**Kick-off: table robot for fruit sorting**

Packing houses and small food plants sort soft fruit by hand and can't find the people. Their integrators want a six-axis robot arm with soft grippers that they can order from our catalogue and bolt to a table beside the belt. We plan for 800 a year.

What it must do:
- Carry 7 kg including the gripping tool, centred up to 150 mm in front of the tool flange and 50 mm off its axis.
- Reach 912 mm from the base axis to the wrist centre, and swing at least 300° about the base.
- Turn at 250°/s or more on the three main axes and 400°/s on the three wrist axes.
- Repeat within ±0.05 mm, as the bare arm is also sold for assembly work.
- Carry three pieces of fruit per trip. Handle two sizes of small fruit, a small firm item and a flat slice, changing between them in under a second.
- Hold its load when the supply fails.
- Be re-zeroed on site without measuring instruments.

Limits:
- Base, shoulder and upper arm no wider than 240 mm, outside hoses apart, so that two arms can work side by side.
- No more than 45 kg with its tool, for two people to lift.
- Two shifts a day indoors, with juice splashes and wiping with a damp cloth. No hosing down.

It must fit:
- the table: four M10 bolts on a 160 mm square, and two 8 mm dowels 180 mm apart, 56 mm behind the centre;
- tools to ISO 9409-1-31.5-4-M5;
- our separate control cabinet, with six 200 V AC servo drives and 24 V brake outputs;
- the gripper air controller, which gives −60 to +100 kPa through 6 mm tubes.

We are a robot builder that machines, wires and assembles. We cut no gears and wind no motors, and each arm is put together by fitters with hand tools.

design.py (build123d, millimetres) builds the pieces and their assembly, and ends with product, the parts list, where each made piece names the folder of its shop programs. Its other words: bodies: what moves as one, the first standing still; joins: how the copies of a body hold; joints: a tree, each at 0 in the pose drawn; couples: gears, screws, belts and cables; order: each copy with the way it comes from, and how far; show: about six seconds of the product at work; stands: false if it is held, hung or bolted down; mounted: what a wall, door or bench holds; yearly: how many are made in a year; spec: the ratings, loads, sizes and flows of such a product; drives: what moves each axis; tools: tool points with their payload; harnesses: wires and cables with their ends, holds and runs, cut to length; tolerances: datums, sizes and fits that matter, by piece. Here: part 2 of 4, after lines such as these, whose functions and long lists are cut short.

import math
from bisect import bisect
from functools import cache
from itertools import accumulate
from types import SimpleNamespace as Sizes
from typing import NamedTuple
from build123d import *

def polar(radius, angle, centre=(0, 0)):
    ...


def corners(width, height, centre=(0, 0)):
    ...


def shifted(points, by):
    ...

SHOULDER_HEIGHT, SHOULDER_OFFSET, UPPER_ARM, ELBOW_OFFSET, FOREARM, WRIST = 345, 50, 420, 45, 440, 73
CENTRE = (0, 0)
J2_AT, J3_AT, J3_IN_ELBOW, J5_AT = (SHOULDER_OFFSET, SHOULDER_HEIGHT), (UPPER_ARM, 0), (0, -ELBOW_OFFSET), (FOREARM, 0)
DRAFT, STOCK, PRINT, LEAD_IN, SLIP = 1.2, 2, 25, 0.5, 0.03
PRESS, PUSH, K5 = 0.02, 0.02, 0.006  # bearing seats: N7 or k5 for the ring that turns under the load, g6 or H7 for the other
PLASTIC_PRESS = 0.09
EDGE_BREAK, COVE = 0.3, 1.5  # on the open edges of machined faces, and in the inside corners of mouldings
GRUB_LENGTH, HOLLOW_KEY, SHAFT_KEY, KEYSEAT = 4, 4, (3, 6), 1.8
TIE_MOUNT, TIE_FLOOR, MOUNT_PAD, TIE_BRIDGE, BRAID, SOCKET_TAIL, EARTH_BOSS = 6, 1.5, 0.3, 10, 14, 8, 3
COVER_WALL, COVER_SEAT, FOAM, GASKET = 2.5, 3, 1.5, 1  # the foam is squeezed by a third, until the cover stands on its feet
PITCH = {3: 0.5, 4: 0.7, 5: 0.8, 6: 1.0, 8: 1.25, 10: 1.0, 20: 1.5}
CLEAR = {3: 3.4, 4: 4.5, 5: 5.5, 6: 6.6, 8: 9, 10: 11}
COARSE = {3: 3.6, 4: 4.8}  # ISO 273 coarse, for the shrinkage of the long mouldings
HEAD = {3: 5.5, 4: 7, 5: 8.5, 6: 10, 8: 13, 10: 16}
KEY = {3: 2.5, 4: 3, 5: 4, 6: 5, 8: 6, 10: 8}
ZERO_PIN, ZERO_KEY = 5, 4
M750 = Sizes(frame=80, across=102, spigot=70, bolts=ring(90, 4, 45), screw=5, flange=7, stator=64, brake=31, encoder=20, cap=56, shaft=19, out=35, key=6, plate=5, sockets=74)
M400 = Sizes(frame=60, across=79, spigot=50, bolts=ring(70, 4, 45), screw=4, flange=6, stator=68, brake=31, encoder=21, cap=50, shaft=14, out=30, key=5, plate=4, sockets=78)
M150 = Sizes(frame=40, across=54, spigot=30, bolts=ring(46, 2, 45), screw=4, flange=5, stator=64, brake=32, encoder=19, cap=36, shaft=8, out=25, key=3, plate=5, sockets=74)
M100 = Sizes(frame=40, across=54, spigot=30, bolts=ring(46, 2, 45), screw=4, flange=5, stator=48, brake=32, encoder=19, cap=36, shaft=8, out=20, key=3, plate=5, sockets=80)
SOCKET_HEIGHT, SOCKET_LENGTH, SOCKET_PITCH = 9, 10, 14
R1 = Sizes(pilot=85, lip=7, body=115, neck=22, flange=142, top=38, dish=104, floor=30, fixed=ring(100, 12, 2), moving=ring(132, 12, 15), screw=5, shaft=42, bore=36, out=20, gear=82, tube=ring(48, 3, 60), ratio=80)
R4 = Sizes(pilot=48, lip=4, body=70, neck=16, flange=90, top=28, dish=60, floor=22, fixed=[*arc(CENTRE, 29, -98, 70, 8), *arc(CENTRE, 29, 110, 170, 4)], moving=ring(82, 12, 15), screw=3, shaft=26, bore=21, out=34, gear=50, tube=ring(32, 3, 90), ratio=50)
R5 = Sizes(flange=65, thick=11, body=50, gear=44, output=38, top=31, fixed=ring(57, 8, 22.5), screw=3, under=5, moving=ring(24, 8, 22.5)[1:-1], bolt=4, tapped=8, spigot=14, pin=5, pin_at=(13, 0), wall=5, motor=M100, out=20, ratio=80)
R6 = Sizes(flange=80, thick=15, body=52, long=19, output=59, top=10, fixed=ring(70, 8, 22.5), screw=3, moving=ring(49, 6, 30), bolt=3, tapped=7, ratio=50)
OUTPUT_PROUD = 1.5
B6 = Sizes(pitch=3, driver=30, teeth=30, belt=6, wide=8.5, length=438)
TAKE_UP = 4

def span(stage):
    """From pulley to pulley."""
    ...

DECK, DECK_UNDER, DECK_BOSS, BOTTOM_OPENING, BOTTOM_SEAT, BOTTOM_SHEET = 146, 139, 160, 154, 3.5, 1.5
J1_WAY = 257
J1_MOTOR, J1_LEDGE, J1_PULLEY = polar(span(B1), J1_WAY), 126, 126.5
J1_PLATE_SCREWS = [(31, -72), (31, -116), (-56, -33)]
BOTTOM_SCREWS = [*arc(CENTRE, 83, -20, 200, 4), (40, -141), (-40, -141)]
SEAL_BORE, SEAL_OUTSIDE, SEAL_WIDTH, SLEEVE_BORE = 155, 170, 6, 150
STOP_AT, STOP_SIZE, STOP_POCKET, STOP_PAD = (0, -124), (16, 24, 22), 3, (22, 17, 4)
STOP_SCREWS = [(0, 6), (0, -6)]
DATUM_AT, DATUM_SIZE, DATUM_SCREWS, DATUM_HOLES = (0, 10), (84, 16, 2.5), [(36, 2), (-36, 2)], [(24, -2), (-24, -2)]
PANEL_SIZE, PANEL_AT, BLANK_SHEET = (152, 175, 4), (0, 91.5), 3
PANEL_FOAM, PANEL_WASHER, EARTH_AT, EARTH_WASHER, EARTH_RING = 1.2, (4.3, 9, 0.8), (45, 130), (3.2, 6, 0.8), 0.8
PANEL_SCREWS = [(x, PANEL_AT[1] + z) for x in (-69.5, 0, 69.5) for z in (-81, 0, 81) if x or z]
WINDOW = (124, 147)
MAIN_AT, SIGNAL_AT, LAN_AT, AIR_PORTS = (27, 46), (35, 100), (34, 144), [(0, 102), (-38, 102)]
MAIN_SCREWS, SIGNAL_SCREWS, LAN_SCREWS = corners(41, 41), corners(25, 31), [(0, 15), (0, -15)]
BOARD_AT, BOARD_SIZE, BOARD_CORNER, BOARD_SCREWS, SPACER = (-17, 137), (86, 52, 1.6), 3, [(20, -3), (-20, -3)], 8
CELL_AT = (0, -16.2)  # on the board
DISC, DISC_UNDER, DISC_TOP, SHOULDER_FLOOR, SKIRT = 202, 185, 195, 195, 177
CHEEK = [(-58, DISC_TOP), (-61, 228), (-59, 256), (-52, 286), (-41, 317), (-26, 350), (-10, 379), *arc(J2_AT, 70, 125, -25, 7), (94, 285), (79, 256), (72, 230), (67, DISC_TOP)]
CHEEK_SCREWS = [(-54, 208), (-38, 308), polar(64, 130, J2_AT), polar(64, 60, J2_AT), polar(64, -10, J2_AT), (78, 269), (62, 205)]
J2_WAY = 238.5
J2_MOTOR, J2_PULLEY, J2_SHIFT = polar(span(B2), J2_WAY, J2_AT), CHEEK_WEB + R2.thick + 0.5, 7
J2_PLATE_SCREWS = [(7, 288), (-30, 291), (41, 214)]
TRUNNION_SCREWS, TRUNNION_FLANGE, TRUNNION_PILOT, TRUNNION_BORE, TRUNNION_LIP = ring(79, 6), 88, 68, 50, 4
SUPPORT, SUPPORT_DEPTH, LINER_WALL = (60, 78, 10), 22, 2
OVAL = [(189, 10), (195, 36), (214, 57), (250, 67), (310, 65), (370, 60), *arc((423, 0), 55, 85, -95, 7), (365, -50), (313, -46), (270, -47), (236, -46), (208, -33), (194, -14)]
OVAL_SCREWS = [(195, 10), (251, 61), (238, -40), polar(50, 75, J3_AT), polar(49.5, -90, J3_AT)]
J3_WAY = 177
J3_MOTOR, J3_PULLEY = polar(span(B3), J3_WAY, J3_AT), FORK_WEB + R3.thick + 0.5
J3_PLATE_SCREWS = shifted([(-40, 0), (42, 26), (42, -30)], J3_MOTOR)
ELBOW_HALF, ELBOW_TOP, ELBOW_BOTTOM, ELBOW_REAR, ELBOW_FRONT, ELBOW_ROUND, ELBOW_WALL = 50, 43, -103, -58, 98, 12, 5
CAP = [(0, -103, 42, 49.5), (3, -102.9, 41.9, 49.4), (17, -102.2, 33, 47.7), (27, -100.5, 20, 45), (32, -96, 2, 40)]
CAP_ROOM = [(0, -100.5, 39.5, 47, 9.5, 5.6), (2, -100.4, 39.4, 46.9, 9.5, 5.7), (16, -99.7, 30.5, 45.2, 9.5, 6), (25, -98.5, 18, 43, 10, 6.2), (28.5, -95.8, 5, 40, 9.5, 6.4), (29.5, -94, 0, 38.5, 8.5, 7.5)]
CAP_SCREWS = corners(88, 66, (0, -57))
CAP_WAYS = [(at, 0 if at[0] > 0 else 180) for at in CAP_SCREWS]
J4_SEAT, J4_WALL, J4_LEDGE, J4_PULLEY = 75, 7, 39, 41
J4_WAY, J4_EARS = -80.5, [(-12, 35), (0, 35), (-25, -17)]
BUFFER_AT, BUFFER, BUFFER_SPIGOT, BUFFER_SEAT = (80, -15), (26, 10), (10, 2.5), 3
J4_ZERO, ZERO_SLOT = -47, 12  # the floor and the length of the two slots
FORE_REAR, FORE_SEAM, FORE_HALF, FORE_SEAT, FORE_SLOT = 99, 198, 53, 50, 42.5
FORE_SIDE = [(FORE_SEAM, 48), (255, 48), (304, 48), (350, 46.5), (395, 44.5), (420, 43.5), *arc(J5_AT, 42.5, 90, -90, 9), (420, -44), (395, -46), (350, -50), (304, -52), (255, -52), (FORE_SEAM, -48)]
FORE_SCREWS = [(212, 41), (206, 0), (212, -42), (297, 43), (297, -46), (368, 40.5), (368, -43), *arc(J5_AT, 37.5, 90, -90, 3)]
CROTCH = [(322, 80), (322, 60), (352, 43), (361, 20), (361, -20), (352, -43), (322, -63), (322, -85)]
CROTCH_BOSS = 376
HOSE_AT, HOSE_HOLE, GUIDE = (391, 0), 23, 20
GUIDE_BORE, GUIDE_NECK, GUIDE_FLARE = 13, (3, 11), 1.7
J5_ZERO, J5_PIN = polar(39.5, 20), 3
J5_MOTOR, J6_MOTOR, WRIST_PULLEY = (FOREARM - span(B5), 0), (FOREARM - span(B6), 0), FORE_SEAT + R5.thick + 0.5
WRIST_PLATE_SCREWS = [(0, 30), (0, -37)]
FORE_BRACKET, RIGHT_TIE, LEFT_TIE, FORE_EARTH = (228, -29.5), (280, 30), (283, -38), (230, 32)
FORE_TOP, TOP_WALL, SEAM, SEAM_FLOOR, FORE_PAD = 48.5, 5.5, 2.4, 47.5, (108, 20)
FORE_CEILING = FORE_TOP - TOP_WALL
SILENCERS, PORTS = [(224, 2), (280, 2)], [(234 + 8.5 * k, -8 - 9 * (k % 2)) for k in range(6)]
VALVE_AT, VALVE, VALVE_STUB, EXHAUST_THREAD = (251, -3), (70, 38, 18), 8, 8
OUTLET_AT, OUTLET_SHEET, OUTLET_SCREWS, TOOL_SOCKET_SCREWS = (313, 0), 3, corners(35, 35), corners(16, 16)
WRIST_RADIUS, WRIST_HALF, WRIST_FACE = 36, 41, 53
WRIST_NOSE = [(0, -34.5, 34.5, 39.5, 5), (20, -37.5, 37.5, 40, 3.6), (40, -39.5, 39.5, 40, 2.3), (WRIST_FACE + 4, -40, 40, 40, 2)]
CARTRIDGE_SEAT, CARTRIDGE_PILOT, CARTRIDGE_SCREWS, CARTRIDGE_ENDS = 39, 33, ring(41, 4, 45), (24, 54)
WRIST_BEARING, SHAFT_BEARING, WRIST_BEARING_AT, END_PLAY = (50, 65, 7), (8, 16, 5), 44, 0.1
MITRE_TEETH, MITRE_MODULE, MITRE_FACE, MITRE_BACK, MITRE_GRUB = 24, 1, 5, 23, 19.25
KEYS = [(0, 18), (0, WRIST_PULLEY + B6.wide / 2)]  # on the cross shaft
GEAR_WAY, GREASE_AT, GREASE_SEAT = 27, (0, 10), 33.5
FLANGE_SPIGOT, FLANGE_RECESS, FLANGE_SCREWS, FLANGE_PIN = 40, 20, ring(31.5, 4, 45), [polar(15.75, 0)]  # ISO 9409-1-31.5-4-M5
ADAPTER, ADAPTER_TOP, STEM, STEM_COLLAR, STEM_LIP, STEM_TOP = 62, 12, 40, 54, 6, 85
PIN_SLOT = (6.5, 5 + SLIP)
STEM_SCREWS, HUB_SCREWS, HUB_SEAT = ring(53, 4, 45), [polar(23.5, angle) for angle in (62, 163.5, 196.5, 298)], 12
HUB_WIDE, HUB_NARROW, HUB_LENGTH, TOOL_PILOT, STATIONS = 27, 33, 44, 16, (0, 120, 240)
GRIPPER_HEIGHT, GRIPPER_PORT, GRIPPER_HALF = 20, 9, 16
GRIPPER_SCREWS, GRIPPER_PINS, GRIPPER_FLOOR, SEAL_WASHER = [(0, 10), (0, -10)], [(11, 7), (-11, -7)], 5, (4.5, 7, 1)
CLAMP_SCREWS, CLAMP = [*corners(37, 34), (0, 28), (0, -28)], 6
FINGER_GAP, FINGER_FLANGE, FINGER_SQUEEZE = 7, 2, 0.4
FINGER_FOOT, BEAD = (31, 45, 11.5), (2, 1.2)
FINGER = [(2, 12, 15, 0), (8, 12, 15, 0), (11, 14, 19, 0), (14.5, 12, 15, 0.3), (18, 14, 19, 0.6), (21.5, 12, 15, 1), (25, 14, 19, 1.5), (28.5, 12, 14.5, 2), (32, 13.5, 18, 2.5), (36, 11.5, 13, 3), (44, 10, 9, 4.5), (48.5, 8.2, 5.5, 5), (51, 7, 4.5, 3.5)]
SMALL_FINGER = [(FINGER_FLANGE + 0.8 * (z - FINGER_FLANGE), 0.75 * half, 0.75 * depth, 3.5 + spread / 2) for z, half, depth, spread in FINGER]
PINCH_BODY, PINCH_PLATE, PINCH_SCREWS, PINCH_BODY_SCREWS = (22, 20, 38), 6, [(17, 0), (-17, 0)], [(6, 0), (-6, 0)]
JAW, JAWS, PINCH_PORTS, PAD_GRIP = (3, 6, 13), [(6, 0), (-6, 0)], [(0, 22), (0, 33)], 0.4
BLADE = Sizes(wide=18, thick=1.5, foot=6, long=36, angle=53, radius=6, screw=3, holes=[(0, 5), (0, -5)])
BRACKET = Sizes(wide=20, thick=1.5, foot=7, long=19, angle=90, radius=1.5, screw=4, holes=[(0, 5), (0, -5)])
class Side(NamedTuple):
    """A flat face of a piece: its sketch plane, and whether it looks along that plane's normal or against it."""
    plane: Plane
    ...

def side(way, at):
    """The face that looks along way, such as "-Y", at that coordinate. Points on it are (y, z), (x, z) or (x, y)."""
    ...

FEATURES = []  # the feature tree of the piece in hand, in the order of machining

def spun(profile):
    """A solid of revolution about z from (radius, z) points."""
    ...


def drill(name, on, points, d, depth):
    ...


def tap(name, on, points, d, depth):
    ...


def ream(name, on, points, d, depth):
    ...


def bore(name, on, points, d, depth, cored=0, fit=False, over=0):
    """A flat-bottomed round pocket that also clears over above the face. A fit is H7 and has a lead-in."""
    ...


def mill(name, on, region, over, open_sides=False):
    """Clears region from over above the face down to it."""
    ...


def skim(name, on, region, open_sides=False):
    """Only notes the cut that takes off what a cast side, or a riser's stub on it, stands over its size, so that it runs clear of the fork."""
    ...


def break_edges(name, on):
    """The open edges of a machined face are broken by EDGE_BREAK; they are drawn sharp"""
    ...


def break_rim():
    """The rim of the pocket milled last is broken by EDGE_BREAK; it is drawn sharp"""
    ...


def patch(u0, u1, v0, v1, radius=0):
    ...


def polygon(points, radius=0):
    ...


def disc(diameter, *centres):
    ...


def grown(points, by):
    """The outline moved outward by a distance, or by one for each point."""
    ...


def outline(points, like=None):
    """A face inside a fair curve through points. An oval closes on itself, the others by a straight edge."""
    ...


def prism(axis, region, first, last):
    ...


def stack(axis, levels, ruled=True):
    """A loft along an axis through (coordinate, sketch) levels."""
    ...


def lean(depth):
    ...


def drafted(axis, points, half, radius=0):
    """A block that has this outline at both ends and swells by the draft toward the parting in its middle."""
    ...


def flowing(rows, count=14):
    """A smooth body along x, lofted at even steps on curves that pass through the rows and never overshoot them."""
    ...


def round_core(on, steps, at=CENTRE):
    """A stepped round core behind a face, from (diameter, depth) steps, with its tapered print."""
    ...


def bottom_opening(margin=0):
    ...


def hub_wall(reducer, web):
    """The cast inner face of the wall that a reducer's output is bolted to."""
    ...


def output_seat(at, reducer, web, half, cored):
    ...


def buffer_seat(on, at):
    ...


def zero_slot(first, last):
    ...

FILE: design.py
# ================================================================ Forearm
@cache
def forearm_outside():
    def level(y, swell):
        points = grown(whole, swell)
        rear = FORE_REAR - STOCK - lean(FORE_HALF - abs(y))
        return y, outline([(rear, points[0][1]), *points[1:-1], (rear, points[-1][1])], whole)

    whole = [(FORE_REAR - STOCK, 48), (150, 48), *FORE_SIDE, (150, -48), (FORE_REAR - STOCK, -48)]
    edge = [(FORE_HALF, -3.5), (FORE_HALF - 0.8, -1.2), (FORE_HALF - 2.5, 0.2)]
    return stack("Y", [*(level(-y, swell) for y, swell in edge), level(0, 1.6), *(level(y, swell) for y, swell in edge[::-1])])


@cache
def forearm_cores():
    """Room for the wrist motors and the valves, with two windows on each side"""
    gap = drafted("Y", [*CROTCH, (FOREARM + 70, -85), (FOREARM + 70, 80)], FORE_SLOT, 10)
    gap -= side("+X", CROTCH_BOSS + STOCK).at() * spun([(0, -18), (BUFFER[0] / 2 + 3, -18), (BUFFER[0] / 2, 0), (0, 0)])
    room = [(114, FORE_CEILING), (300, FORE_CEILING), (340, 41.5), (348, 36), (355, 18), (355, -18), (348, -37), (338, -45), (250, -46), (200, -43), (114, -43)]
    with BuildPart() as core:
        add(prism("Y", polygon(room, 3), -44, 44))
        add(prism("Y", patch(114, 192, -43, FORE_CEILING, 3), -47, 47))
        for hand in (1, -1):
            add(prism("Y", disc(10, *FORE_SCREWS[:5]), hand * 39, hand * FORE_SEAT), mode=Mode.SUBTRACT)
        window = polygon([(213, 23), (289, 23), (289, -30), (243, -30), (243, -23), (213, -23)], 3) + patch(303, 349, -30, 23, 3)
        add(prism("Y", window, -FORE_HALF, FORE_HALF))
        for (x, _), hand in ((J5_MOTOR, 1), (J6_MOTOR, -1)):
            add(prism("Y", patch(x - 20, x + 18, -42, 0, 6), 0, hand * FORE_HALF))  # finger room at the motor's sockets
        add(round_core(side("-X", FORE_REAR), [(R4.dish, 16)]))
    return [core.part, gap]


def make_forearm():
    right, left, rear, top = side("-Y", -FORE_SEAT), side("+Y", FORE_SEAT), side("-X", FORE_REAR), side("+Z", FORE_TOP)
    with BuildPart() as forearm:
        add(forearm_outside())
        add(forearm_cores(), mode=Mode.SUBTRACT)
        for on, motor in ((right, J5_MOTOR), (left, J6_MOTOR)):
            mill("cover face", on, patch(FORE_SEAM - 0.5, FOREARM + 54, -66, 62, 9), FORE_HALF - FORE_SEAT)
            tap("cover screws", on, FORE_SCREWS, 3, 8.5)
            tap("motor plate screws", on, shifted(WRIST_PLATE_SCREWS, motor), 4, 8)
            bore("hose guide seat", on, [HOSE_AT], GUIDE, 8.5, fit=True)
            break_edges("cover face", on)
        tap("bracket and earth screws", right, [*(polar(across, 0, FORE_BRACKET) for _, across in BRACKET.holes), FORE_EARTH], 4, 8)
        drill("tie hole", right, [RIGHT_TIE], 5, 8)
        drill("tie hole", left, [LEFT_TIE], 5, 8)
        ream("zero hole", left, shifted([J5_ZERO], J5_AT), J5_PIN, 8.5)
        bore("reducer pilot", right, [J5_AT], R5.body, 8.5, fit=True)
        tap("reducer screws", right, shifted(R5.fixed, J5_AT), 3, 8.5)
        bore("bearing shoulder", left, [J5_AT], WRIST_BEARING[1] - 4, 8.5)
        bore("bearing seat", left, [J5_AT], WRIST_BEARING[1] - PRESS, FORE_SEAT - WRIST_BEARING_AT, WRIST_BEARING[1] - 4, True)
        mill("rear face", rear, patch(-55, 55, -52, 52), 4, True)
        for name, on in (("rear face", rear), ("cover step", side("-Y", -FORE_HALF)), ("cover step", side("+Y", FORE_HALF))):
            break_edges(name, on)
        bore("reducer seat", rear, [CENTRE], R4.flange, J4_SEAT + R4.top - FORE_REAR, R4.dish, True)
        tap("J4 output screws", side("-X", J4_SEAT + R4.top), R4.moving, 3, 12.5)  # through the rear wall
        mill("valve and outlet face", top, patch(212, 339, -25, 25, 7), 2)
        break_rim()
        drill("valve stubs", top, SILENCERS + PORTS, CLEAR[VALVE_STUB], 7.5)
        bore("outlet", top, [OUTLET_AT], 28, 7.5)
        tap("outlet screws", top, shifted(OUTLET_SCREWS, OUTLET_AT), 4, 8.5)
        bore("accessory pad", top, [FORE_PAD], 12, 0, over=STOCK)
        tap("accessory screw", top, [FORE_PAD], 4, 8)
        for way, hand in (("+Z", 1), ("-Z", -1)):
            mill("seam", side(way, hand * SEAM_FLOOR), polygon(corners(SEAM, 2 * FORE_HALF + 6, (FORE_SEAM - SEAM / 2, 0)), 1.15), 2.5)
            break_rim()
        zero_slot(FORE_REAR - 4, FORE_REAR + ZERO_SLOT)
        bore("buffer seat", side("+X", CROTCH_BOSS), [CENTRE], 30, 0, over=STOCK)
        buffer_seat(side("+X", CROTCH_BOSS), CENTRE)
    return forearm.part


# ================================================================ Wrist
@cache
def wrist_outside():
    with BuildPart() as body:
        add(flowing(WRIST_NOSE, 8))
        add(drafted("Y", corners(2 * (WRIST_FACE + STOCK), 100), WRIST_HALF + 1), mode=Mode.INTERSECT)
        add(stack("Y", [(-WRIST_HALF, disc(2 * WRIST_RADIUS)), (0, disc(2 * (WRIST_RADIUS + lean(WRIST_HALF)))), (WRIST_HALF, disc(2 * WRIST_RADIUS))]))
        add(stack("Y", [(-WRIST_HALF, disc(R5.body - 2)), (R5.top - FORE_SEAT - STOCK, disc(R5.body - 4))]), mode=Mode.SUBTRACT)
    return body.part


@cache
def wrist_cores():
    """Room for the mitre gears"""
    front = round_core(side("+X", WRIST_FACE), [(R6.body - 5, R6.long - 1), (GEAR_WAY - 5, 36)])
    across = round_core(side("+Y", WRIST_HALF), [(CARTRIDGE_PILOT - 5, 30)])
    room = prism("Y", disc(2 * WRIST_RADIUS - 12) & patch(-40, 40, 8 - GREASE_SEAT, 40), hub_wall(R5, FORE_SEAT), 26)
    return [room.fillet(4, room.edges().filter_by(Plane.XZ)) + [front, across]]


def make_wrist():
    front, left, output = side("+X", WRIST_FACE), side("+Y", CARTRIDGE_SEAT), FORE_SEAT - R5.top
    with BuildPart() as wrist:
        add(wrist_outside())
        add(wrist_cores(), mode=Mode.SUBTRACT)
        mill("front face", front, patch(-42, 42, -42, 42), 4, True)
        bore("reducer pilot", front, [CENTRE], R6.body, R6.long + 1, R6.body - 5, True)
        bore("gear way", front, [CENTRE], GEAR_WAY, WRIST_FACE - 8)
        tap("reducer screws", front, R6.fixed, 3, 8)
        bore("cartridge seat", left, [CENTRE], WRIST_BEARING[0] + 2, 0, CARTRIDGE_PILOT - 5, over=3)
        bore("cartridge bore", left, [CENTRE], CARTRIDGE_PILOT, CARTRIDGE_SEAT + output - R5.wall, fit=True)
        tap("cartridge screws", left, CARTRIDGE_SCREWS, 3, 8)
        ream("zero hole", side("+Y", WRIST_HALF), [J5_ZERO], J5_PIN, 7)
        output_seat(CENTRE, R5, FORE_SEAT, WRIST_HALF, 0)
        bore("grease plug seat", side("-Z", -GREASE_SEAT), [GREASE_AT], 9, 0, over=5)
        tap("grease plug", side("-Z", -GREASE_SEAT), [GREASE_AT], 5, 11)
        for way, hand in (("-Y", -1), ("+Y", 1)):
            skim("hub side", side(way, hand * WRIST_HALF), disc(2 * WRIST_RADIUS), True)
    return wrist.part


# ================================================================ Covers and gaskets; a right cover stands on its rim at z = 0
SHOULDER_COVER = Sizes(rim=CHEEK, spine=((5, DISC_TOP), (52, 362)), along=1, height=22, fullness=2.1, ramp=0, screws=CHEEK_SCREWS, screw=4, dimple=((-3, 278), 4), mount=((27, 276), 48), holes=[], land=6, cove=COVE)
ARM_COVER = Sizes(rim=OVAL, spine=((222, 10), (446, 0)), along=0, height=17, fullness=2.6, ramp=0, screws=OVAL_SCREWS, screw=4, dimple=((300, 50), 4), mount=((296, 6), -3), holes=[], land=6, cove=0)
FOREARM_COVER = Sizes(rim=FORE_SIDE, spine=((232, 0), (460, 0)), along=0, height=23.5, fullness=3.2, ramp=27, screws=FORE_SCREWS, screw=3, dimple=((364, 26), 3), mount=((338, 22), 155), holes=[(HOSE_AT, HOSE_HOLE)], land=5, cove=0)


def crown(fullness, count=9):
    """Even steps over a cover's shoulder: the share of its height, and how far the outline has drawn in there."""
    fine = [(math.sin(a) ** (2 / fullness), 1 - math.cos(a) ** (2 / fullness)) for a in (math.pi / 2 * (k / 600) ** 2 for k in range(600))]
    fine = [p for p in fine if p[1] < 0.84]
    run = [0, *accumulate(math.hypot(0.7 * (b[0] - a[0]), b[1] - a[1]) for a, b in zip(fine, fine[1:]))]
    return [(up / fine[-1][0], drawn) for up, drawn in (fine[bisect(run, run[-1] * k / (count - 1) + 1e-9) - 1] for k in range(count))]


def dome(cover, inset, foot):
    """A crowned body on the cover's rim that draws in toward its spine."""
    (a, b), k = cover.spine, cover.along
    levels, rise = [], cover.height - COVER_WALL
    for up, drawn in crown(cover.fullness):
        rim = grown(cover.rim, -inset - 0.06 * rise * up)
        first, last, points = min(p[k] for p in rim), max(p[k] for p in rim), []
        for x, y in rim:
            share = ((x, y)[k] - first) / (last - first)
            start = [max(a[i], first) if i == k else a[i] for i in (0, 1)]
            u, v = (start[i] + (b[i] - start[i]) * share for i in (0, 1))
            x += cover.ramp * up * (1 - share)
            points.append((x + (u - x) * drawn, y + (v - y) * drawn))
        levels.append((foot + rise * up, outline(points, cover.rim)))
    return stack("Z", levels, False)


def slot(at, way, radius, length=20):
    with BuildSketch() as sketch:
        with Locations(polar(length / 2, way, at)):
            SlotCenterToCenter(length, 2 * radius, rotation=way)
    return sketch.sketch


def notch(at, way, radius, low, high, taper, length=20):
    """A round-ended slot from a screw toward the rim, which opens upward by taper degrees."""
    return stack("Z", [(low, slot(at, way, radius, length)), (high, slot(at, way, radius + (high - low) * math.tan(math.radians(taper)), length))])


def foot_radius(screw):
    return CLEAR[screw] / 2 + 1


def feet(ways, screw):
    return [notch(at, way, foot_radius(screw), -GASKET, 0, 3, 1.5) for at, way in ways]


def screw_ways(cover):
    edge = outline(cover.rim).face().outer_wire()
    ways = [edge.closest_points(Vertex(*at, 0))[0] - Vector(at) for at in cover.screws]
    return [(at, math.degrees(math.atan2(way.Y, way.X))) for at, way in zip(cover.screws, ways)]


def cover_forms(cover):
    """The cover's outside, the room under it and the pins of its holes."""
    radius, (spot, blind) = HEAD[cover.screw] / 2 + 0.3, cover.dimple
    pad = Pos(*cover.mount[0]) * Rot(0, 0, cover.mount[1])
    with BuildPart() as outside:
        add(stack("Z", [(0, outline(grown(cover.rim, -0.3), cover.rim)), (COVER_WALL, outline(grown(cover.rim, -0.4), cover.rim))]))
        add(dome(cover, 0.4, COVER_WALL))
        add([notch(at, way, radius, COVER_SEAT, cover.height, 1) for at, way in screw_ways(cover)], mode=Mode.SUBTRACT)
        add(feet(screw_ways(cover), cover.screw))
        add(prism("Z", disc(COARSE[cover.screw], *cover.screws), -GASKET - 1, COVER_SEAT + 1), mode=Mode.SUBTRACT)
        add(pad * stack("Z", [(cover.height - 3, polygon(corners(20, 15), 4)), (cover.height + MOUNT_PAD, polygon(corners(17, 12), 2.5))]))
        floor = max(point.Z for point, _ in outside.part.find_intersection_points(Axis((*spot, 0), (0, 0, 1)))) - 2
        add(stack("Z", [(floor, disc(blind, spot)), (floor + 6, disc(blind + 0.3, spot))]), mode=Mode.SUBTRACT)
    with BuildPart() as room:
        add(dome(cover, COVER_WALL + 0.2, 0))
        if cover.cove:
            end_wall = room.faces().sort_by(Axis.Y)[0]
            fillet(end_wall.edges().sort_by(Axis.Z)[1:], cover.cove)
        add([notch(at, way, radius + 1.5, -1, cover.height, 1) for at, way in screw_ways(cover)], mode=Mode.SUBTRACT)
        add(stack("Z", [(floor - 1.8, disc(blind + 3, spot)), (floor + 4, disc(blind + 6, spot))]), mode=Mode.SUBTRACT)
        add(pad * stack("Z", [(cover.height - 8, disc(10)), (cover.height + MOUNT_PAD - COVER_WALL, disc(9))]))
    pins = [Pos(*at) * spun([(0, 0), (d / 2 + 0.5, 0), (d / 2, cover.height + 1), (0, cover.height + 1)]) for at, d in (*cover.holes, (cover.mount[0], CLEAR[3]))]
    return outside.part, room.part, pins


def cap_section(low, high, half, corner, boss):
    with BuildSketch() as room:
        add(patch(-half, half, low, high, corner))
        with Locations(*CAP_SCREWS):
            Circle(boss, mode=Mode.SUBTRACT)
        fillet(room.vertices(Select.LAST), COVE)
    return room.sketch


def cap_forms():
    with BuildPart() as outside:
        add(stack("Z", [(z, patch(-half, half, low, high, ELBOW_ROUND)) for z, low, high, half in CAP]))
        add([notch(at, way, 3.6, COVER_SEAT, CAP[-1][0] + 1, 1) for at, way in CAP_WAYS], mode=Mode.SUBTRACT)
        add(feet(CAP_WAYS, 3))
        add(prism("Z", disc(CLEAR[3], *CAP_SCREWS), -GASKET - 1, COVER_SEAT + 1), mode=Mode.SUBTRACT)
    return outside.part, stack("Z", [(z, cap_section(*sizes)) for z, *sizes in CAP_ROOM]), []


def shell(forms):
    outside, room, pins = forms
    with BuildPart() as cover:
        add(outside)
        add([room, *pins], mode=Mode.SUBTRACT)
    return cover.part


def other_hand(piece):
    with BuildPart() as left:
        add(piece)
        mirror(about=Plane.XY, mode=Mode.REPLACE)
    return left.part


@cache
def make_right_shoulder_cover():
    return shell(cover_forms(SHOULDER_COVER))


def make_left_shoulder_cover():
    return other_hand(make_right_shoulder_cover())


@cache
def make_right_arm_cover():
    return shell(cover_forms(ARM_COVER))


def make_left_arm_cover():
    return other_hand(make_right_arm_cover())


@cache
def make_right_forearm_cover():
    return shell(cover_forms(FOREARM_COVER))


def make_left_forearm_cover():
    return other_hand(make_right_forearm_cover())


def make_elbow_cap():
    return shell(cap_forms())


def flat(region, thickness, holes=(), taps=()):
    """A piece of sheet; holes and taps are (diameter, points)."""
    with BuildPart() as sheet:
        with BuildSketch():
            add(region)
            for d, points in holes:
                add(disc(d, *points), mode=Mode.SUBTRACT)
        extrude(amount=thickness)
        for d, points in taps:
            tap("threads", side("+Z", thickness), points, d, thickness + 2 * PITCH[d])
    return sheet.part


def gasket(outside, inside, ways, stop, thickness=FOAM, clear_of=()):
    """Runs inside the screws, round the stop that stands under each; drawn at its free thickness"""
    band = outside - (inside - [slot(at, way, stop + 3.4) for at, way in ways])
    return flat(band - [*clear_of, *(slot(at, way, stop + 0.2) for at, way in ways)], thickness)


def cover_gasket(cover, *clear_of):
    return gasket(*(outline(grown(cover.rim, -by), cover.rim) for by in (0.2, cover.land)), screw_ways(cover), foot_radius(cover.screw), clear_of=clear_of)


def make_shoulder_gasket():
    return cover_gasket(SHOULDER_COVER)


def make_arm_gasket():
    return cover_gasket(ARM_COVER)


def make_forearm_gasket():
    return cover_gasket(FOREARM_COVER, disc(R5.flange + 0.2, J5_AT))


def make_cap_gasket():
    _, low, high, half = CAP[0]
    return gasket(*(patch(by - half, half - by, low + by, high - by, ELBOW_ROUND - by) for by in (0, ELBOW_WALL)), CAP_WAYS, foot_radius(3))


def make_panel_gasket():
    ways = [((x, z), 45 * round(math.degrees(math.atan2(z - PANEL_AT[1], x)) / 45)) for x, z in PANEL_SCREWS]
    return gasket(polygon(corners(*PANEL_SIZE[:2], PANEL_AT), 3), polygon(corners(WINDOW[0] + 3, WINDOW[1] + 3, PANEL_AT), 7), ways, PANEL_WASHER[1] / 2, PANEL_FOAM)


# ================================================================ Sheet pieces
def make_connector_panel():
    plate = polygon(corners(*PANEL_SIZE[:2], PANEL_AT), 3) - polygon(corners(17, 21, SIGNAL_AT), 2) - polygon(corners(17, 16, LAN_AT), 2)
    threads = [(4, shifted(MAIN_SCREWS, MAIN_AT)), (3, shifted(SIGNAL_SCREWS, SIGNAL_AT) + shifted(LAN_SCREWS, LAN_AT) + [EARTH_AT]), (10, AIR_PORTS)]
    return flat(plate, PANEL_SIZE[2], [(CLEAR[4], PANEL_SCREWS), (CLEAR[3], shifted(BOARD_SCREWS, BOARD_AT)), (40.5, [MAIN_AT])], threads)


def make_network_blank():
    return flat(polygon(corners(32, 41), 2), BLANK_SHEET, [(CLEAR[3], LAN_SCREWS)])


def make_bottom_plate():
    return flat(bottom_opening(11), BOTTOM_SHEET, [(CLEAR[3], BOTTOM_SCREWS)])


def make_datum_plate():
    return flat(polygon(corners(*DATUM_SIZE[:2]), 1.5), DATUM_SIZE[2], [(CLEAR[3], DATUM_SCREWS), (4, DATUM_HOLES)])


def make_outlet_plate():
    return flat(polygon(corners(46, 46), 4), OUTLET_SHEET, [(CLEAR[4], OUTLET_SCREWS), (16.4, [CENTRE])], [(3, TOOL_SOCKET_SCREWS)])


def motor_plate(motor, at, screws, way):
    """Carries a motor, and its heat into the casting; its slots run along the belt, which is tensioned by pulling the motor with a force gauge"""
    size = motor.screw
    with BuildSketch() as plate:
        Rectangle(motor.frame, motor.frame)
        Circle(motor.across / 2, mode=Mode.INTERSECT)
        ears = shifted(screws, (-at[0], -at[1]))
        for x, y in ears:
            SlotCenterPoint((x / 2, y / 2), (x, y), 2 * size + 5)
        with Locations(*ears):
            SlotCenterToCenter(TAKE_UP, CLEAR[size], rotation=way, mode=Mode.SUBTRACT)
    return flat(plate.sketch, motor.plate, [(motor.spigot + 0.3, [CENTRE])], [(size, motor.bolts)])


def make_j1_motor_plate():
    return motor_plate(M750, J1_MOTOR, J1_PLATE_SCREWS, J1_WAY)


def make_j2_motor_plate():
    return motor_plate(M750, J2_MOTOR, J2_PLATE_SCREWS, J2_WAY)


def make_j3_motor_plate():
    return motor_plate(M400, J3_MOTOR, J3_PLATE_SCREWS, J3_WAY)


def make_j4_motor_plate():
    return motor_plate(M150, CENTRE, [(z, -y) for y, z in J4_EARS], J4_WAY - 90)


def make_wrist_motor_plate():
    return motor_plate(M100, CENTRE, [(-z, x) for x, z in WRIST_PLATE_SCREWS], 90)


def bent_strip(strip, leg):
    """A foot with two holes, a bend, and a leg of the given outline, which starts at x = 0."""
    hinge = Axis((strip.foot, 0, strip.thick + strip.radius), (0, -1, 0))
    with BuildPart() as piece:
        add(flat(strip_foot(strip), strip.thick))
        with BuildSketch(Plane.YZ.offset(strip.foot)):
            Rectangle(strip.wide, strip.thick, align=(Align.CENTER, Align.MIN))
        revolve(axis=hinge, revolution_arc=strip.angle)
        add((Pos(strip.foot, 0, 0) * flat(leg, strip.thick)).rotate(hinge, strip.angle))
    return piece.part


def strip_foot(strip):
    with BuildSketch() as foot:
        Rectangle(2 * strip.foot, strip.wide)
        fillet(foot.vertices().group_by(Axis.X)[0], 3)
        add(disc(CLEAR[strip.screw], *strip.holes), mode=Mode.SUBTRACT)
    return foot.sketch


def strip_leg(strip, radius, bridge=0):
    with BuildSketch() as leg:
        Rectangle(strip.long, strip.wide, align=(Align.MIN, Align.CENTER))
        fillet(leg.vertices().group_by(Axis.X)[-1], radius)
        if bridge:
            with Locations((bridge, 0)), PolarLocations(5.5, 4):
                SlotOverall(6, 2, rotation=90, mode=Mode.SUBTRACT)
    return leg.sketch


def bracket_leg():
    return strip_leg(BRACKET, 2, TIE_BRIDGE)


def blade_leg():
    return strip_leg(BLADE, 6)


def make_cable_bracket():
    return bent_strip(BRACKET, bracket_leg())


def make_spatula():
    return bent_strip(BLADE, blade_leg())


def make_encoder_board():
    return flat(polygon(corners(*BOARD_SIZE[:2]), BOARD_CORNER), BOARD_SIZE[2], [(3.2, BOARD_SCREWS), (2.6, shifted([(23.2, -6), (-23.2, 6)], CELL_AT))])


# ================================================================ Turned pieces
def stepped(steps, way):
    """The (radius, z) points of (diameter, from, to) steps, with every outer corner broken. way is 1 outside, -1 in a bore."""
    points = []
    for k, (d, first, last) in enumerate(steps):
        r = d / 2
        before, after = (k + n not in range(len(steps)) or (d - steps[k + n][0]) * way > 0 for n in (-1, 1))
        points += [(r - way * LEAD_IN, first), (r, first + LEAD_IN)] if before else [(r, first)]
        points += [(r, last - LEAD_IN), (r - way * LEAD_IN, last)] if after else [(r, last)]
    return points


def turn(outside, inside=(), flared=None):
    skin, hollow = stepped(outside, 1), flared or stepped(inside, -1)
    FEATURES.append(Sizes(kind="turn", outside=skin, inside=hollow))
    add(spun(skin + (hollow[::-1] or [(0, skin[-1][1]), (0, skin[0][1])])))


def make_trunnion():
    """Carries a 6812 bearing, and lets the harness through"""
    race = SUPPORT[2] - SUPPORT_DEPTH
    with BuildPart() as trunnion:
        turn([(SUPPORT[0] - PUSH, -SUPPORT_DEPTH, race), (SUPPORT[0] + 4, race, -9), (TRUNNION_PILOT - SLIP, -9, 0), (TRUNNION_FLANGE, 0, TRUNNION_LIP)], [(TRUNNION_BORE, -SUPPORT_DEPTH, TRUNNION_LIP)])
        drill("screw holes", side("+Z", TRUNNION_LIP), TRUNNION_SCREWS, CLEAR[4], TRUNNION_LIP + 1)
    return trunnion.part


def make_trunnion_liner():
    """Keeps the harness off the trunnion's edges"""
    first, last = -SUPPORT_DEPTH - 1, TRUNNION_LIP + LINER_WALL
    with BuildPart() as liner:
        turn([(TRUNNION_BORE + PLASTIC_PRESS, first, TRUNNION_LIP), (TRUNNION_BORE + 6, TRUNNION_LIP, last)], [(TRUNNION_BORE - 2 * LINER_WALL, first, last)])
    return liner.part


def make_hose_guide():
    """Leads a braid between the belt's strands and through the cheek; its neck grips the braid, and both mouths are flared"""
    def flare(neck, mouth):
        radius, edge = GUIDE_BORE / 2, mouth - math.copysign(LEAD_IN, mouth)
        return [*((radius + GUIDE_FLARE * (k / 3) ** 2, neck + (edge - neck) * k / 3) for k in range(4)), (radius + GUIDE_FLARE + LEAD_IN, mouth)]

    first, last = FORE_SLOT - FORE_SEAT, GASKET + FOREARM_COVER.height + 1
    with BuildPart() as guide:
        turn([(GUIDE + PLASTIC_PRESS, first, 0), (GUIDE + 4, 0, 4), (GUIDE, 4, last)], flared=flare(GUIDE_NECK[0], first)[::-1] + flare(GUIDE_NECK[1], last))
    return guide.part


def cable_tube(reducer):
    """Keeps the harness off the fast hollow shaft"""
    top, foot = reducer.floor + 2, -reducer.out - 3
    with BuildPart() as tube:
        turn([(reducer.bore - 1, foot, reducer.floor), (2 * math.hypot(*reducer.tube[0]) + 8, reducer.floor, top)], [(reducer.bore - 4, foot, top)])
        drill("screw holes", side("+Z", top), reducer.tube, CLEAR[3], 3)
    return tube.part


def make_j1_cable_tube():
    return cable_tube(R1)


def make_j4_cable_tube():
    return cable_tube(R4)


def make_gear_cartridge():
    """Holds two 688 bearings of the cross shaft, the one at the pulley with end play, and runs in the fork's 6810 bearing"""
    (first, last), (_, seat, wide), lip = CARTRIDGE_ENDS, SHAFT_BEARING, WRIST_BEARING_AT + WRIST_BEARING[2]
    with BuildPart() as cartridge:
        turn([(CARTRIDGE_PILOT - SLIP, first, CARTRIDGE_SEAT), (WRIST_BEARING[0] - PUSH, CARTRIDGE_SEAT, lip + 0.2), (WRIST_BEARING[0] + 4, lip + 0.2, last)],
             [(seat + PUSH / 2, first, first + wide), (seat - 2, first + wide, last - wide - END_PLAY), (seat + PUSH / 2, last - wide - END_PLAY, last)])
        drill("screw holes", side("+Z", last), CARTRIDGE_SCREWS, CLEAR[3], 16)
        bore("counterbores", side("+Z", last), CARTRIDGE_SCREWS, 6.5, 6)
    return cartridge.part


def key_outline(*centres):
    with BuildSketch() as sketch:
        with Locations(*centres):
            SlotOverall(SHAFT_KEY[1], SHAFT_KEY[0], rotation=90)
    return sketch.sketch

def make_cross_shaft():
    """From the J6 pulley to the mitre gear, with a DIN 6885 keyseat for each"""
    (first, last), (d, _, wide), end = CARTRIDGE_ENDS, SHAFT_BEARING, WRIST_PULLEY + B6.wide
    with BuildPart() as shaft:
        turn([(d + K5, 11, first + wide), (d + 2, first + wide, last - wide), (d + K5, last - wide, end)])
        mill("keyseats", side("+X", d / 2 - KEYSEAT), key_outline(*KEYS), KEYSEAT + 0.5)
    return shaft.part


def make_tool_flange():
    """ISO 9409-1-31.5-4-M5"""
    back, face = WRIST_FACE + R6.top - WRIST, side("+Z", 0)
    with BuildPart() as flange:
        turn([(R6.output - 1, back, -4.5), (FLANGE_SPIGOT - SLIP, -4.5, 0)], [(FLANGE_RECESS, back, 0)])
        tap("tool screws", face, FLANGE_SCREWS, 5, 12)
        ream("pin hole", face, FLANGE_PIN, 5, 5)
        drill("output screws", side("+Z", -4.5), R6.moving, CLEAR[3], 6.5)
        bore("counterbores", side("+Z", -4.5), R6.moving, 6.5, 2)
        mill("zero slot", side("+Z", -6.5), patch(FLANGE_SPIGOT / 2 + 3, R6.output / 2 + 3, -ZERO_KEY / 2, ZERO_KEY / 2, 1.8), 2)
    return flange.part


def pin_slot():
    """It points at the axis, so that the dowels of flange and stem only clock the plate and leave the centring to the spigots"""
    with BuildSketch() as sketch:
        with Locations(*FLANGE_PIN):
            SlotOverall(*PIN_SLOT)
    return sketch.sketch


def make_tool_plate():
    top = side("+Z", ADAPTER_TOP)
    with BuildPart() as plate:
        turn([(ADAPTER, -3, ADAPTER_TOP)], [(FLANGE_SPIGOT + 0.05, -3, 0), (TOOL_PILOT, 0, ADAPTER_TOP)])
        drill("flange screws", top, FLANGE_SCREWS, CLEAR[5], ADAPTER_TOP + 1)
        bore("counterbores", top, FLANGE_SCREWS, 9.5, 5.5)
        mill("pin slot", side("+Z", -0.5), pin_slot(), ADAPTER_TOP + 0.5)
        tap("stem screws", top, STEM_SCREWS, 4, 8)
    return plate.part


def make_tool_stem():
    neck, collar = ADAPTER_TOP + STEM_LIP, STEM_TOP - STEM_LIP
    with BuildPart() as stem:
        turn([(TOOL_PILOT - SLIP, ADAPTER_TOP - 3, ADAPTER_TOP), (ADAPTER, ADAPTER_TOP, neck), (STEM, neck, collar), (STEM_COLLAR, collar, STEM_TOP), (TOOL_PILOT - SLIP, STEM_TOP, STEM_TOP + 3)])
        drill("plate screws", side("-Z", ADAPTER_TOP), STEM_SCREWS, CLEAR[4], STEM_LIP + 1)
        mill("driver notches", side("+Z", collar - 0.5), disc(HEAD[4] + 1.5, *STEM_SCREWS), STEM_LIP + 0.5)
        tap("hub screws", side("+Z", STEM_TOP), HUB_SCREWS, 3, STEM_LIP + 1)
        for on in (side("-Z", ADAPTER_TOP), side("+Z", STEM_TOP)):
            ream("pin hole", on, FLANGE_PIN, 5, 5)
    return stem.part


# ================================================================ Milled pieces
def block(outline_, height):
    """A piece that is milled all round to this outline and height."""
    FEATURES.append(Sizes(kind="block", region=outline_, height=height))
    add(prism("Z", outline_, 0, height))


def make_stop_block():
    wide, long, high = STOP_SIZE
    with BuildPart() as stop:
        block(polygon(corners(wide, long), 3), high)
        drill("screw holes", side("+Z", high), STOP_SCREWS, CLEAR[6], high + 1)
        bore("counterbores", side("+Z", high), STOP_SCREWS, 10.5, 2)
    return stop.part


def hub_face(angle, reach=HUB_WIDE):
    return Side(Plane((*polar(reach, angle), HUB_LENGTH / 2), (0, 0, 1), (*polar(1, angle), 0)))


def gripper_seats():
    return [side("+Z", HUB_LENGTH), *map(hub_face, STATIONS)]


def make_turret_hub():
    with BuildSketch() as sides:
        RegularPolygon(2 * HUB_WIDE, 3, rotation=60)
        RegularPolygon(2 * HUB_NARROW, 3, mode=Mode.INTERSECT)
        fillet(sides.vertices(), 2)
    with BuildPart() as hub:
        block(sides.sketch, HUB_LENGTH)
        bore("stem pilot", side("-Z", 0), [CENTRE], TOOL_PILOT, 20, fit=True)
        ream("stem pin", side("-Z", 0), FLANGE_PIN, 5 + PUSH, 6)
        drill("stem screws", side("-Z", 0), HUB_SCREWS, CLEAR[3], HUB_SEAT + 1)
        bore("counterbores", side("+Z", HUB_LENGTH), HUB_SCREWS, 6, HUB_LENGTH - HUB_SEAT)
        for on in gripper_seats():
            tap("gripper screws", on, GRIPPER_SCREWS, 4, 8)
            ream("gripper pins", on, GRIPPER_PINS, 3, 5)
        tap("pinch plate screws", hub_face(180, HUB_NARROW), PINCH_SCREWS, 4, 8)
    return hub.part


def clamp_outline():
    """A lobe round each screw."""
    valleys = [*corners(17, 40), (14, 0), (-14, 0)]
    with BuildSketch() as lobed:
        Polygon(*sorted(CLAMP_SCREWS + valleys, key=lambda p: math.atan2(p[1], p[0])), align=None)
        offset(amount=4.5)
        fillet([lobed.vertices().sort_by_distance((*at, 0))[0] for at in valleys], 6.5)
    return lobed.sketch


def finger_foot(margin=0):
    wide, long, radius = FINGER_FOOT
    return polygon(corners(wide + 2 * margin, long + 2 * margin), radius + margin)


def make_gripper_base():
    """Air goes from one of two M5 ports up the middle into a groove under both fingers; bonded washers seal the two screws in it"""
    top = side("+Z", GRIPPER_HEIGHT)
    with BuildPart() as base:
        block(clamp_outline(), GRIPPER_HEIGHT)
        mill("air groove", side("+Z", GRIPPER_HEIGHT - 3), patch(-2.5, 2.5, -10, 10, 2.2), 3)
        mill("bead groove", side("+Z", GRIPPER_HEIGHT - BEAD[1]), finger_foot(0.2) - finger_foot(-BEAD[0] - 0.2), BEAD[1])
        drill("air riser", top, [CENTRE], CLEAR[4], GRIPPER_HEIGHT - GRIPPER_PORT + 2)
        drill("screw holes", top, GRIPPER_SCREWS, CLEAR[4], GRIPPER_HEIGHT + 1)
        bore("counterbores", top, GRIPPER_SCREWS, 8, GRIPPER_HEIGHT - GRIPPER_FLOOR)
        tap("clamp screws", top, CLAMP_SCREWS, 3, 5.5)
        mill("neck", side("-Z", GRIPPER_HEIGHT - 4), polygon(corners(68, 82), 9) - polygon(corners(2 * GRIPPER_HALF, 44), 2), GRIPPER_HEIGHT - 4)
        slopes = [polygon([(8 * hand, -10), (25.5 * hand, 15), (42 * hand, 15), (42 * hand, -10)], 6.5) for hand in (1, -1)]
        mill("slopes", side("+X", -GRIPPER_HALF - 1), slopes[0] + slopes[1], 2 * GRIPPER_HALF + 1)
        ream("pin holes", side("-Z", 0), GRIPPER_PINS, 3 + SLIP, 3.5)
        for way, hand in (("+X", 1), ("-X", -1)):
            drill("air way", side(way, hand * GRIPPER_HALF), [(0, GRIPPER_PORT)], 4.2, GRIPPER_HALF)
            tap("air port", side(way, hand * GRIPPER_HALF), [(0, GRIPPER_PORT)], 5, 6)
    return base.part


def finger_clamp(rows):
    """Presses the flange down all round each finger's root."""
    _, half, depth, spread = rows[0]
    with BuildSketch() as openings:
        add(finger_section(half + 0.6, depth + 1.2, spread - 0.6))
        fillet(openings.vertices().group_by(Axis.Y)[0], 1.8)
        mirror(about=Plane.XZ)
    with BuildPart() as clamp:
        block(clamp_outline(), CLAMP)
        mill("openings", side("+Z", -0.5), openings.sketch, CLAMP + 0.5)
        drill("screw holes", side("+Z", CLAMP), CLAMP_SCREWS, CLEAR[3], CLAMP + 1)
        bore("counterbores", side("+Z", CLAMP), CLAMP_SCREWS, 6.5, 2)
        mill("flange recess", side("-Z", FINGER_FLANGE - FINGER_SQUEEZE), finger_foot(0.5), FINGER_FLANGE - FINGER_SQUEEZE)
    return clamp.part


def make_finger_clamp():
    return finger_clamp(FINGER)


def make_small_finger_clamp():
    return finger_clamp(SMALL_FINGER)


def make_pinch_plate():
    with BuildPart() as plate:
        block(polygon(corners(HUB_LENGTH, 22), 3), PINCH_PLATE)
        drill("hub screws", side("+Z", PINCH_PLATE), PINCH_SCREWS, CLEAR[4], PINCH_PLATE + 1)
        drill("gripper screws", side("+Z", PINCH_PLATE), PINCH_BODY_SCREWS, CLEAR[3], PINCH_PLATE + 1)
        bore("counterbores", side("-Z", 0), PINCH_BODY_SCREWS, 6.5, 3.5)
    return plate.part


# ================================================================ Silicone pieces
def finger_section(half, depth, spread, wall=0):
    with BuildSketch() as dee:
        with Locations((0, FINGER_GAP / 2 + spread + 1.2 * wall)):
            Rectangle(2 * (half - wall), depth - 2.2 * wall, align=(Align.CENTER, Align.MIN))
        fillet(dee.vertices().group_by(Axis.Y)[-1], 0.85 * min(half - wall, depth - 2.2 * wall))
    return dee.sketch


def finger_forms(rows):
    """Two bellows fingers on one flange, and their air chambers: the ribbed back stretches, so each curls inward. A bead under the flange anchors and seals it."""
    with BuildPart() as outside:
        add(stack("Z", [(z, finger_section(*sizes)) for z, *sizes in rows]))
        mirror(about=Plane.XZ)
        add([prism("Z", finger_foot(), 0, FINGER_FLANGE), prism("Z", finger_foot() - finger_foot(-BEAD[0]), -BEAD[1], 0)])
    chamber = stack("Z", [(z * (z > FINGER_FLANGE), finger_section(*sizes, 2)) for z, *sizes in rows[:-2]])
    return outside.part, chamber, [chamber.mirror(Plane.XZ)]


def make_soft_fingers():
    return shell(finger_forms(FINGER))


def make_small_soft_fingers():
    return shell(finger_forms(SMALL_FINGER))


def pad_forms():
    outside = stack("Z", [(z, patch(-3.5, back, -half, half, 2.5)) for z, back, half in ((0, 6.5, 7), (14, 5.5, 6.5), (21, 2.5, 4.5))])
    return outside, prism("Z", polygon(corners(JAW[0] - PAD_GRIP, JAW[1] - PAD_GRIP)), 0, JAW[2] - 1), []


def make_pinch_pad():
    return shell(pad_forms())


# ================================================================ Bought: servo motors
def motor_case(motor, first, last):
    with BuildSketch() as case:
        Rectangle(motor.frame, motor.frame)
        Circle(motor.across / 2, mode=Mode.INTERSECT)
        if last < 0:
            with PolarLocations(math.hypot(*motor.bolts[0]) + 6, 4, 45):
                SlotCenterToCenter(12, HEAD[motor.screw] + 1.5, mode=Mode.SUBTRACT)
    return prism("Z", case.sketch, first, last)


def shaft_key(d, key, first, last):
    return prism("Z", patch(d / 2 - 1, d / 2 + 0.4 * key, -key / 2, key / 2), first, last)


def keyway(d, key):
    return patch(0, d / 2 + 0.4 * key + 0.2, -key / 2, key / 2)


def make_stator(motor):
    with BuildPart() as stator:
        add([motor_case(motor, -motor.flange, 0), motor_case(motor, -motor.stator, -motor.flange), prism("Z", disc(motor.spigot), 0, 2.5)])
        add(prism("Z", disc(motor.shaft + 0.1) + disc(CLEAR[motor.screw], *motor.bolts), -motor.stator, 3), mode=Mode.SUBTRACT)
        add(prism("Z", disc(0.55 * motor.frame + 1), 5 - motor.stator, -motor.flange), mode=Mode.SUBTRACT)
    return stator.part


def make_rotor(motor):
    with BuildPart() as rotor:
        add(prism("Z", disc(motor.shaft), -motor.stator - motor.brake - 5, motor.out))
        add(prism("Z", disc(0.55 * motor.frame), 5.2 - motor.stator, -motor.flange - 0.2))  # magnets
        add(prism("Z", disc(0.7 * motor.frame), -motor.stator - 8, -motor.stator - 4))  # brake disc
        add(prism("Z", disc(0.7 * motor.cap), -motor.stator - motor.brake - 6, -motor.stator - motor.brake - 5))  # code disc
        add(shaft_key(motor.shaft, motor.key, 6, motor.out - 1))
    return rotor.part


def socket_mouths(motor):
    """The middles of the power and the encoder socket, which lie beside the brake and open to the rear."""
    return [((motor.frame + SOCKET_HEIGHT) / 2, hand * SOCKET_PITCH / 2, -motor.sockets) for hand in (1, -1)]


def make_brake(motor):
    mouths = socket_mouths(motor)
    x, _, z = mouths[0]
    with BuildPart() as brake:
        add(motor_case(motor, -motor.stator - motor.brake, -motor.stator))
        add(prism("Z", polygon(corners(SOCKET_HEIGHT, 2 * SOCKET_PITCH - 2, (x, 0))), z, z + SOCKET_LENGTH))
        add([prism("Z", polygon(corners(7.2, 10.2, at[:2])), z, z + 6.5) for at in mouths], mode=Mode.SUBTRACT)
        add(prism("Z", disc(motor.shaft + 1), -motor.stator - motor.brake, -motor.stator), mode=Mode.SUBTRACT)
        add(prism("Z", disc(0.7 * motor.frame + 2), -motor.stator - 8.2, -motor.stator - 3.8), mode=Mode.SUBTRACT)
    return brake.part


def make_encoder(motor):
    front = -motor.stator - motor.brake
    with BuildPart() as encoder:
        add(prism("Z", disc(motor.cap), front - motor.encoder, front))
        fillet(encoder.edges().group_by(Axis.Z)[0], 3)
        add(prism("Z", disc(motor.cap - 5), front - 8, front), mode=Mode.SUBTRACT)
    return encoder.part


# ================================================================ Bought: strain wave reducers
def race(radius, z):
    """The raceway of a crossed roller bearing, going up."""
    return [(radius, z - 2), (radius + 2, z), (radius, z + 2)]


def holed(profile, *holes):
    """A body of revolution less (diameter, points, from, to) holes."""
    with BuildPart() as body:
        add(spun(profile))
        for d, points, first, last in holes:
            add(prism("Z", disc(d, *points), first, last), mode=Mode.SUBTRACT)
    return body.part


def make_hollow_spline(r):
    shaft, gear, rim = r.shaft / 2 + 0.05, r.gear / 2 + 0.05, r.dish / 2 + 1.3
    profile = [(shaft, -r.lip), (r.pilot / 2, -r.lip), (r.pilot / 2, 0), (r.body / 2, 0), *race(r.body / 2, r.neck + 4), (r.body / 2, r.top - 3.2), (rim, r.top - 3.2), (rim, r.neck), (gear, r.neck), (gear, 2), (shaft, 2)]
    return holed(profile, (r.screw, r.fixed, 0, 11))


def make_hollow_flexspline(r):
    gear, track, web = r.gear / 2, r.body / 2 + 0.05, r.neck + 1
    profile = [(gear - 1, 3), (gear, 3), (gear, web), (r.dish / 2 + 1, web), (r.dish / 2 + 1, r.top - 3), (track, r.top - 3), *race(track, r.neck + 4)[::-1], (track, r.neck),
               (r.flange / 2, r.neck), (r.flange / 2, r.top), (r.dish / 2, r.top), (r.dish / 2, r.floor), (r.bore / 2 - 0.4, r.floor), (r.bore / 2 - 0.4, web), (gear - 1, web)]
    return holed(profile, (CLEAR[r.screw], r.moving, r.neck, r.top), (3, r.tube, web, r.floor))


def make_hollow_generator(r):
    shaft, cam = r.shaft / 2, r.gear / 2 - 1.05
    with BuildPart() as generator:
        add(spun([(r.bore / 2, -r.out), (shaft, -r.out), (shaft, 2.2), (cam, 4), (cam, 13), (shaft, 13), (shaft, r.neck + 0.8), (r.bore / 2, r.neck + 0.8)]))
        add(shaft_key(r.shaft, HOLLOW_KEY, 1 - r.out, 11 - r.out))
    return generator.part


def cup_floor(r):
    return r.top - r.tapped - 1


def make_cup_spline(r):
    shaft, gear, track, end = r.motor.shaft / 2 + 0.05, r.gear / 2 + 0.05, r.output / 2 + 0.05, r.top - OUTPUT_PROUD
    profile = [(shaft, -r.thick), (r.flange / 2, -r.thick), (r.flange / 2, 0), (r.body / 2, 0), (r.body / 2, end - LEAD_IN), (r.body / 2 - LEAD_IN, end), (track, end),
               *race(track, r.top - r.tapped / 2)[::-1], (track, cup_floor(r) + 1.5), (gear, cup_floor(r) + 1.5), (gear, 2 - r.thick), (shaft, 2 - r.thick)]
    return holed(profile, (CLEAR[r.screw], r.fixed, -r.thick, 0), (HEAD[r.screw] + 0.6, r.fixed, -r.thick, -r.under))


def make_cup_flexspline(r):
    """Its drive pin is relieved on two sides, so that it clocks the hub and leaves the centring to the spigot."""
    gear, rim, floor, spigot, tip = r.gear / 2, r.output / 2, cup_floor(r), (r.spigot - PUSH) / 2, r.top + r.wall - 1
    profile = [(0, floor), (gear - 1, floor), (gear - 1, 2.5 - r.thick), (gear, 2.5 - r.thick), (gear, floor + 1), (rim, floor + 1), *race(rim, r.top - r.tapped / 2), (rim, r.top),
               (spigot, r.top), (spigot, tip - LEAD_IN), (spigot - LEAD_IN, tip), (0, tip)]
    pin = disc(r.pin - PUSH / 2, r.pin_at) & polygon(corners(0.8 * r.pin, 2 * r.pin, r.pin_at))
    return joined(holed(profile, (r.bolt, r.moving, r.top - r.tapped, r.top)), prism("Z", pin, r.top, tip - 1))


def make_cup_generator(r):
    with BuildPart() as generator:
        add([prism("Z", disc(r.motor.shaft), -r.out, cup_floor(r) - 0.2), prism("Z", disc(r.gear - 2.1), 2.2 - r.thick, 2)])
        add(shaft_key(r.motor.shaft, r.motor.key, 1 - r.out, -r.thick - 1))
    return generator.part


def make_j6_spline():
    r, shaft, track = R6, SHAFT_BEARING[0] / 2 + 0.05, R6.output / 2 + 0.05
    profile = [(shaft, -r.long), (r.body / 2, -r.long), (r.body / 2, 0), (r.flange / 2, 0), (r.flange / 2, r.thick - 1), (r.flange / 2 - 1, r.thick), (track, r.thick), *race(track, 6)[::-1], (track, 2), (18.05, 2), (18.05, 2 - r.long), (shaft, 2 - r.long)]
    zero = prism("Z", patch(-ZERO_KEY / 2, ZERO_KEY / 2, 0, r.flange / 2), r.thick - 1.5, r.thick)
    return joined(holed(profile, (CLEAR[3], r.fixed, 0, r.thick), (6.1, r.fixed, r.thick - 2, r.thick)), less=[zero])


def make_j6_flexspline():
    r, rim, pilot = R6, R6.output / 2, FLANGE_RECESS / 2
    profile = [(0, 2.2), (17, 2.2), (17, 2.5 - r.long), (18, 2.5 - r.long), (18, 2.2), (rim, 2.2), *race(rim, 6), (rim, r.top), (pilot, r.top), (pilot, r.top + 3), (0, r.top + 3)]
    return holed(profile, (3, r.moving, r.top - r.tapped, r.top))


def make_j6_generator():
    d, end = SHAFT_BEARING[0], 11 - WRIST_FACE
    with BuildPart() as generator:
        add([prism("Z", disc(d), end, 2), prism("Z", disc(33.9), 2.2 - R6.long, 10 - R6.long)])
        add(shaft_key(d, SHAFT_KEY[0], end + 3, end + 11))
    return generator.part


# ================================================================ Bought: belts, pulleys, gears and bearings
def tip_radius(stage, teeth):
    return stage.pitch * teeth / (2 * math.pi) - 0.12 * stage.pitch


def grub(stage):
    return 4 if stage.pitch == 5 else 3


def make_pulley(stage, d, key, lip=1):
    """Only the motor's pulley has lips, so a slackened belt slides off the other one."""
    teeth = stage.driver if lip else stage.teeth
    tip = tip_radius(stage, teeth)
    with BuildPart() as pulley:
        with BuildSketch(Plane.XY.offset(lip)):
            Circle(tip)
            with PolarLocations(tip - 0.12 * stage.pitch, teeth, 90):
                Circle(0.31 * stage.pitch, mode=Mode.SUBTRACT)
        extrude(amount=stage.wide - 2 * lip)
        if lip:
            add([prism("Z", disc(2 * tip + stage.pitch), z, z + lip) for z in (0, stage.wide - lip)])
        add(prism("Z", disc(d) + keyway(d, key), 0, stage.wide), mode=Mode.SUBTRACT)
        add(prism("Y", disc(grub(stage), (0, stage.wide / 2)), 0, tip + 1), mode=Mode.SUBTRACT)
    return pulley.part


def belt_loop(stage, beyond):
    large, small = (tip_radius(stage, teeth) + beyond for teeth in (stage.teeth, stage.driver))
    wrap, far = math.degrees(math.acos((large - small) / span(stage))), (span(stage), 0)
    with BuildSketch() as loop:
        with BuildLine():
            near = CenterArc(CENTRE, large, wrap, 360 - 2 * wrap)
            other = CenterArc(far, small, -wrap, 2 * wrap)
            Line(near @ 1, other @ 0)
            Line(other @ 1, near @ 0)
        make_face()
    return loop.sketch


def make_belt(stage):
    """The belt's back, without its teeth"""
    edge = (stage.wide - stage.belt) / 2
    return joined(prism("Z", belt_loop(stage, 0.35 * stage.pitch) - belt_loop(stage, 0), edge, edge + stage.belt))


def make_mitre_gear():
    """Straight teeth on a 45 degree cone whose apex is the origin."""
    pitch, slant = MITRE_TEETH * MITRE_MODULE / 2, math.sqrt(0.5)
    toe, root = 1 - MITRE_FACE * slant / pitch, 1.25 * slant
    flank = [(-1.6, 0.98), (-0.6, 0.88), (0, 0.73), (0.5, 0.54), (1, 0.31)]  # height over the pitch cone, half thickness
    heel = [Vector(pitch + h * slant, w, pitch - h * slant) for h, w in flank + [(h, -w) for h, w in flank[::-1]]]
    tooth = Solid.make_loft([Wire.make_polygon([p * share for p in heel]) for share in (toe + 0.01, 0.99)])
    hole, hub = SHAFT_BEARING[0] / 2, 9
    with BuildPart() as gear:
        add(spun([(hole, toe * (pitch + root)), (toe * (pitch - root), toe * (pitch + root)), (pitch - root, pitch + root), (hub, 2 * pitch - hub), (hub, MITRE_BACK), (hole, MITRE_BACK)]))
        with PolarLocations(0, MITRE_TEETH):
            add(tooth)
        add([prism("Y", disc(3, (0, MITRE_GRUB)), 0, hub + 1), prism("Z", keyway(2 * hole, SHAFT_KEY[0]), 0, MITRE_BACK)], mode=Mode.SUBTRACT)
    return gear.part


def make_bearing_ring(sizes, outer):
    d, outside, wide = sizes
    track, seat, edge = d / 2 + (outside - d) / 5, outside / 2 if outer else d / 2, -0.3 if outer else 0.3
    balls = [(track + 0.05 * outer + rise, z) for rise, z in ((0, wide), (0, 0.7 * wide), (0.2 * wide, wide / 2), (0, 0.3 * wide), (0, 0))]
    return holed([(seat + edge, 0), (seat, 0.3), (seat, wide - 0.3), (seat + edge, wide), *balls])


def make_lip_seal():
    lip, case = SEAL_BORE / 2 - 0.4, SEAL_OUTSIDE / 2 + 0.15
    return holed([(case, 0), (case, SEAL_WIDTH), (lip + 1.5, SEAL_WIDTH), (lip, 4), (lip, 3.4), (lip + 1, 2.5), (lip + 2, 2.5), (lip + 2.8, 4.5), (case - 1.5, 4.5), (case - 1.5, 0)])


def make_seal_sleeve():
    """The lip's track, with the lead-in of DIN 3760"""
    inner, track, wide = SLEEVE_BORE / 2, SEAL_BORE / 2, DISC_UNDER - SKIRT
    return holed([(inner, 0), (track - 1, 0), (track, 2), (track, wide), (inner + LEAD_IN, wide), (inner, wide - LEAD_IN)])


# ================================================================ Bought: fasteners, connectors and air parts
def hexagon(across, first, last):
    with BuildSketch() as flats:
        RegularPolygon(across / 2, 6, major_radius=False)
    return prism("Z", flats.sketch, first, last)


def joined(*solids, less=()):
    with BuildPart() as piece:
        add(solids)
        if less:
            add(less, mode=Mode.SUBTRACT)
    return piece.part


def rod(d, first, last):
    return prism("Z", disc(d), first, last)


def bar(wide, high, radius, first, last):
    return prism("Z", polygon(corners(wide, high), radius), first, last)


def shank(d, length):
    return [(0, -length), (0.38 * d, -length), (d / 2, 0.12 * d - length), (d / 2, 0)]


def make_cap_screw(d, length):
    r = HEAD[d] / 2
    return joined(spun([*shank(d, length), (r, 0), (r, 0.9 * d), (0.9 * r, d), (0, d)]), less=[hexagon(KEY[d], 0.45 * d, d)])
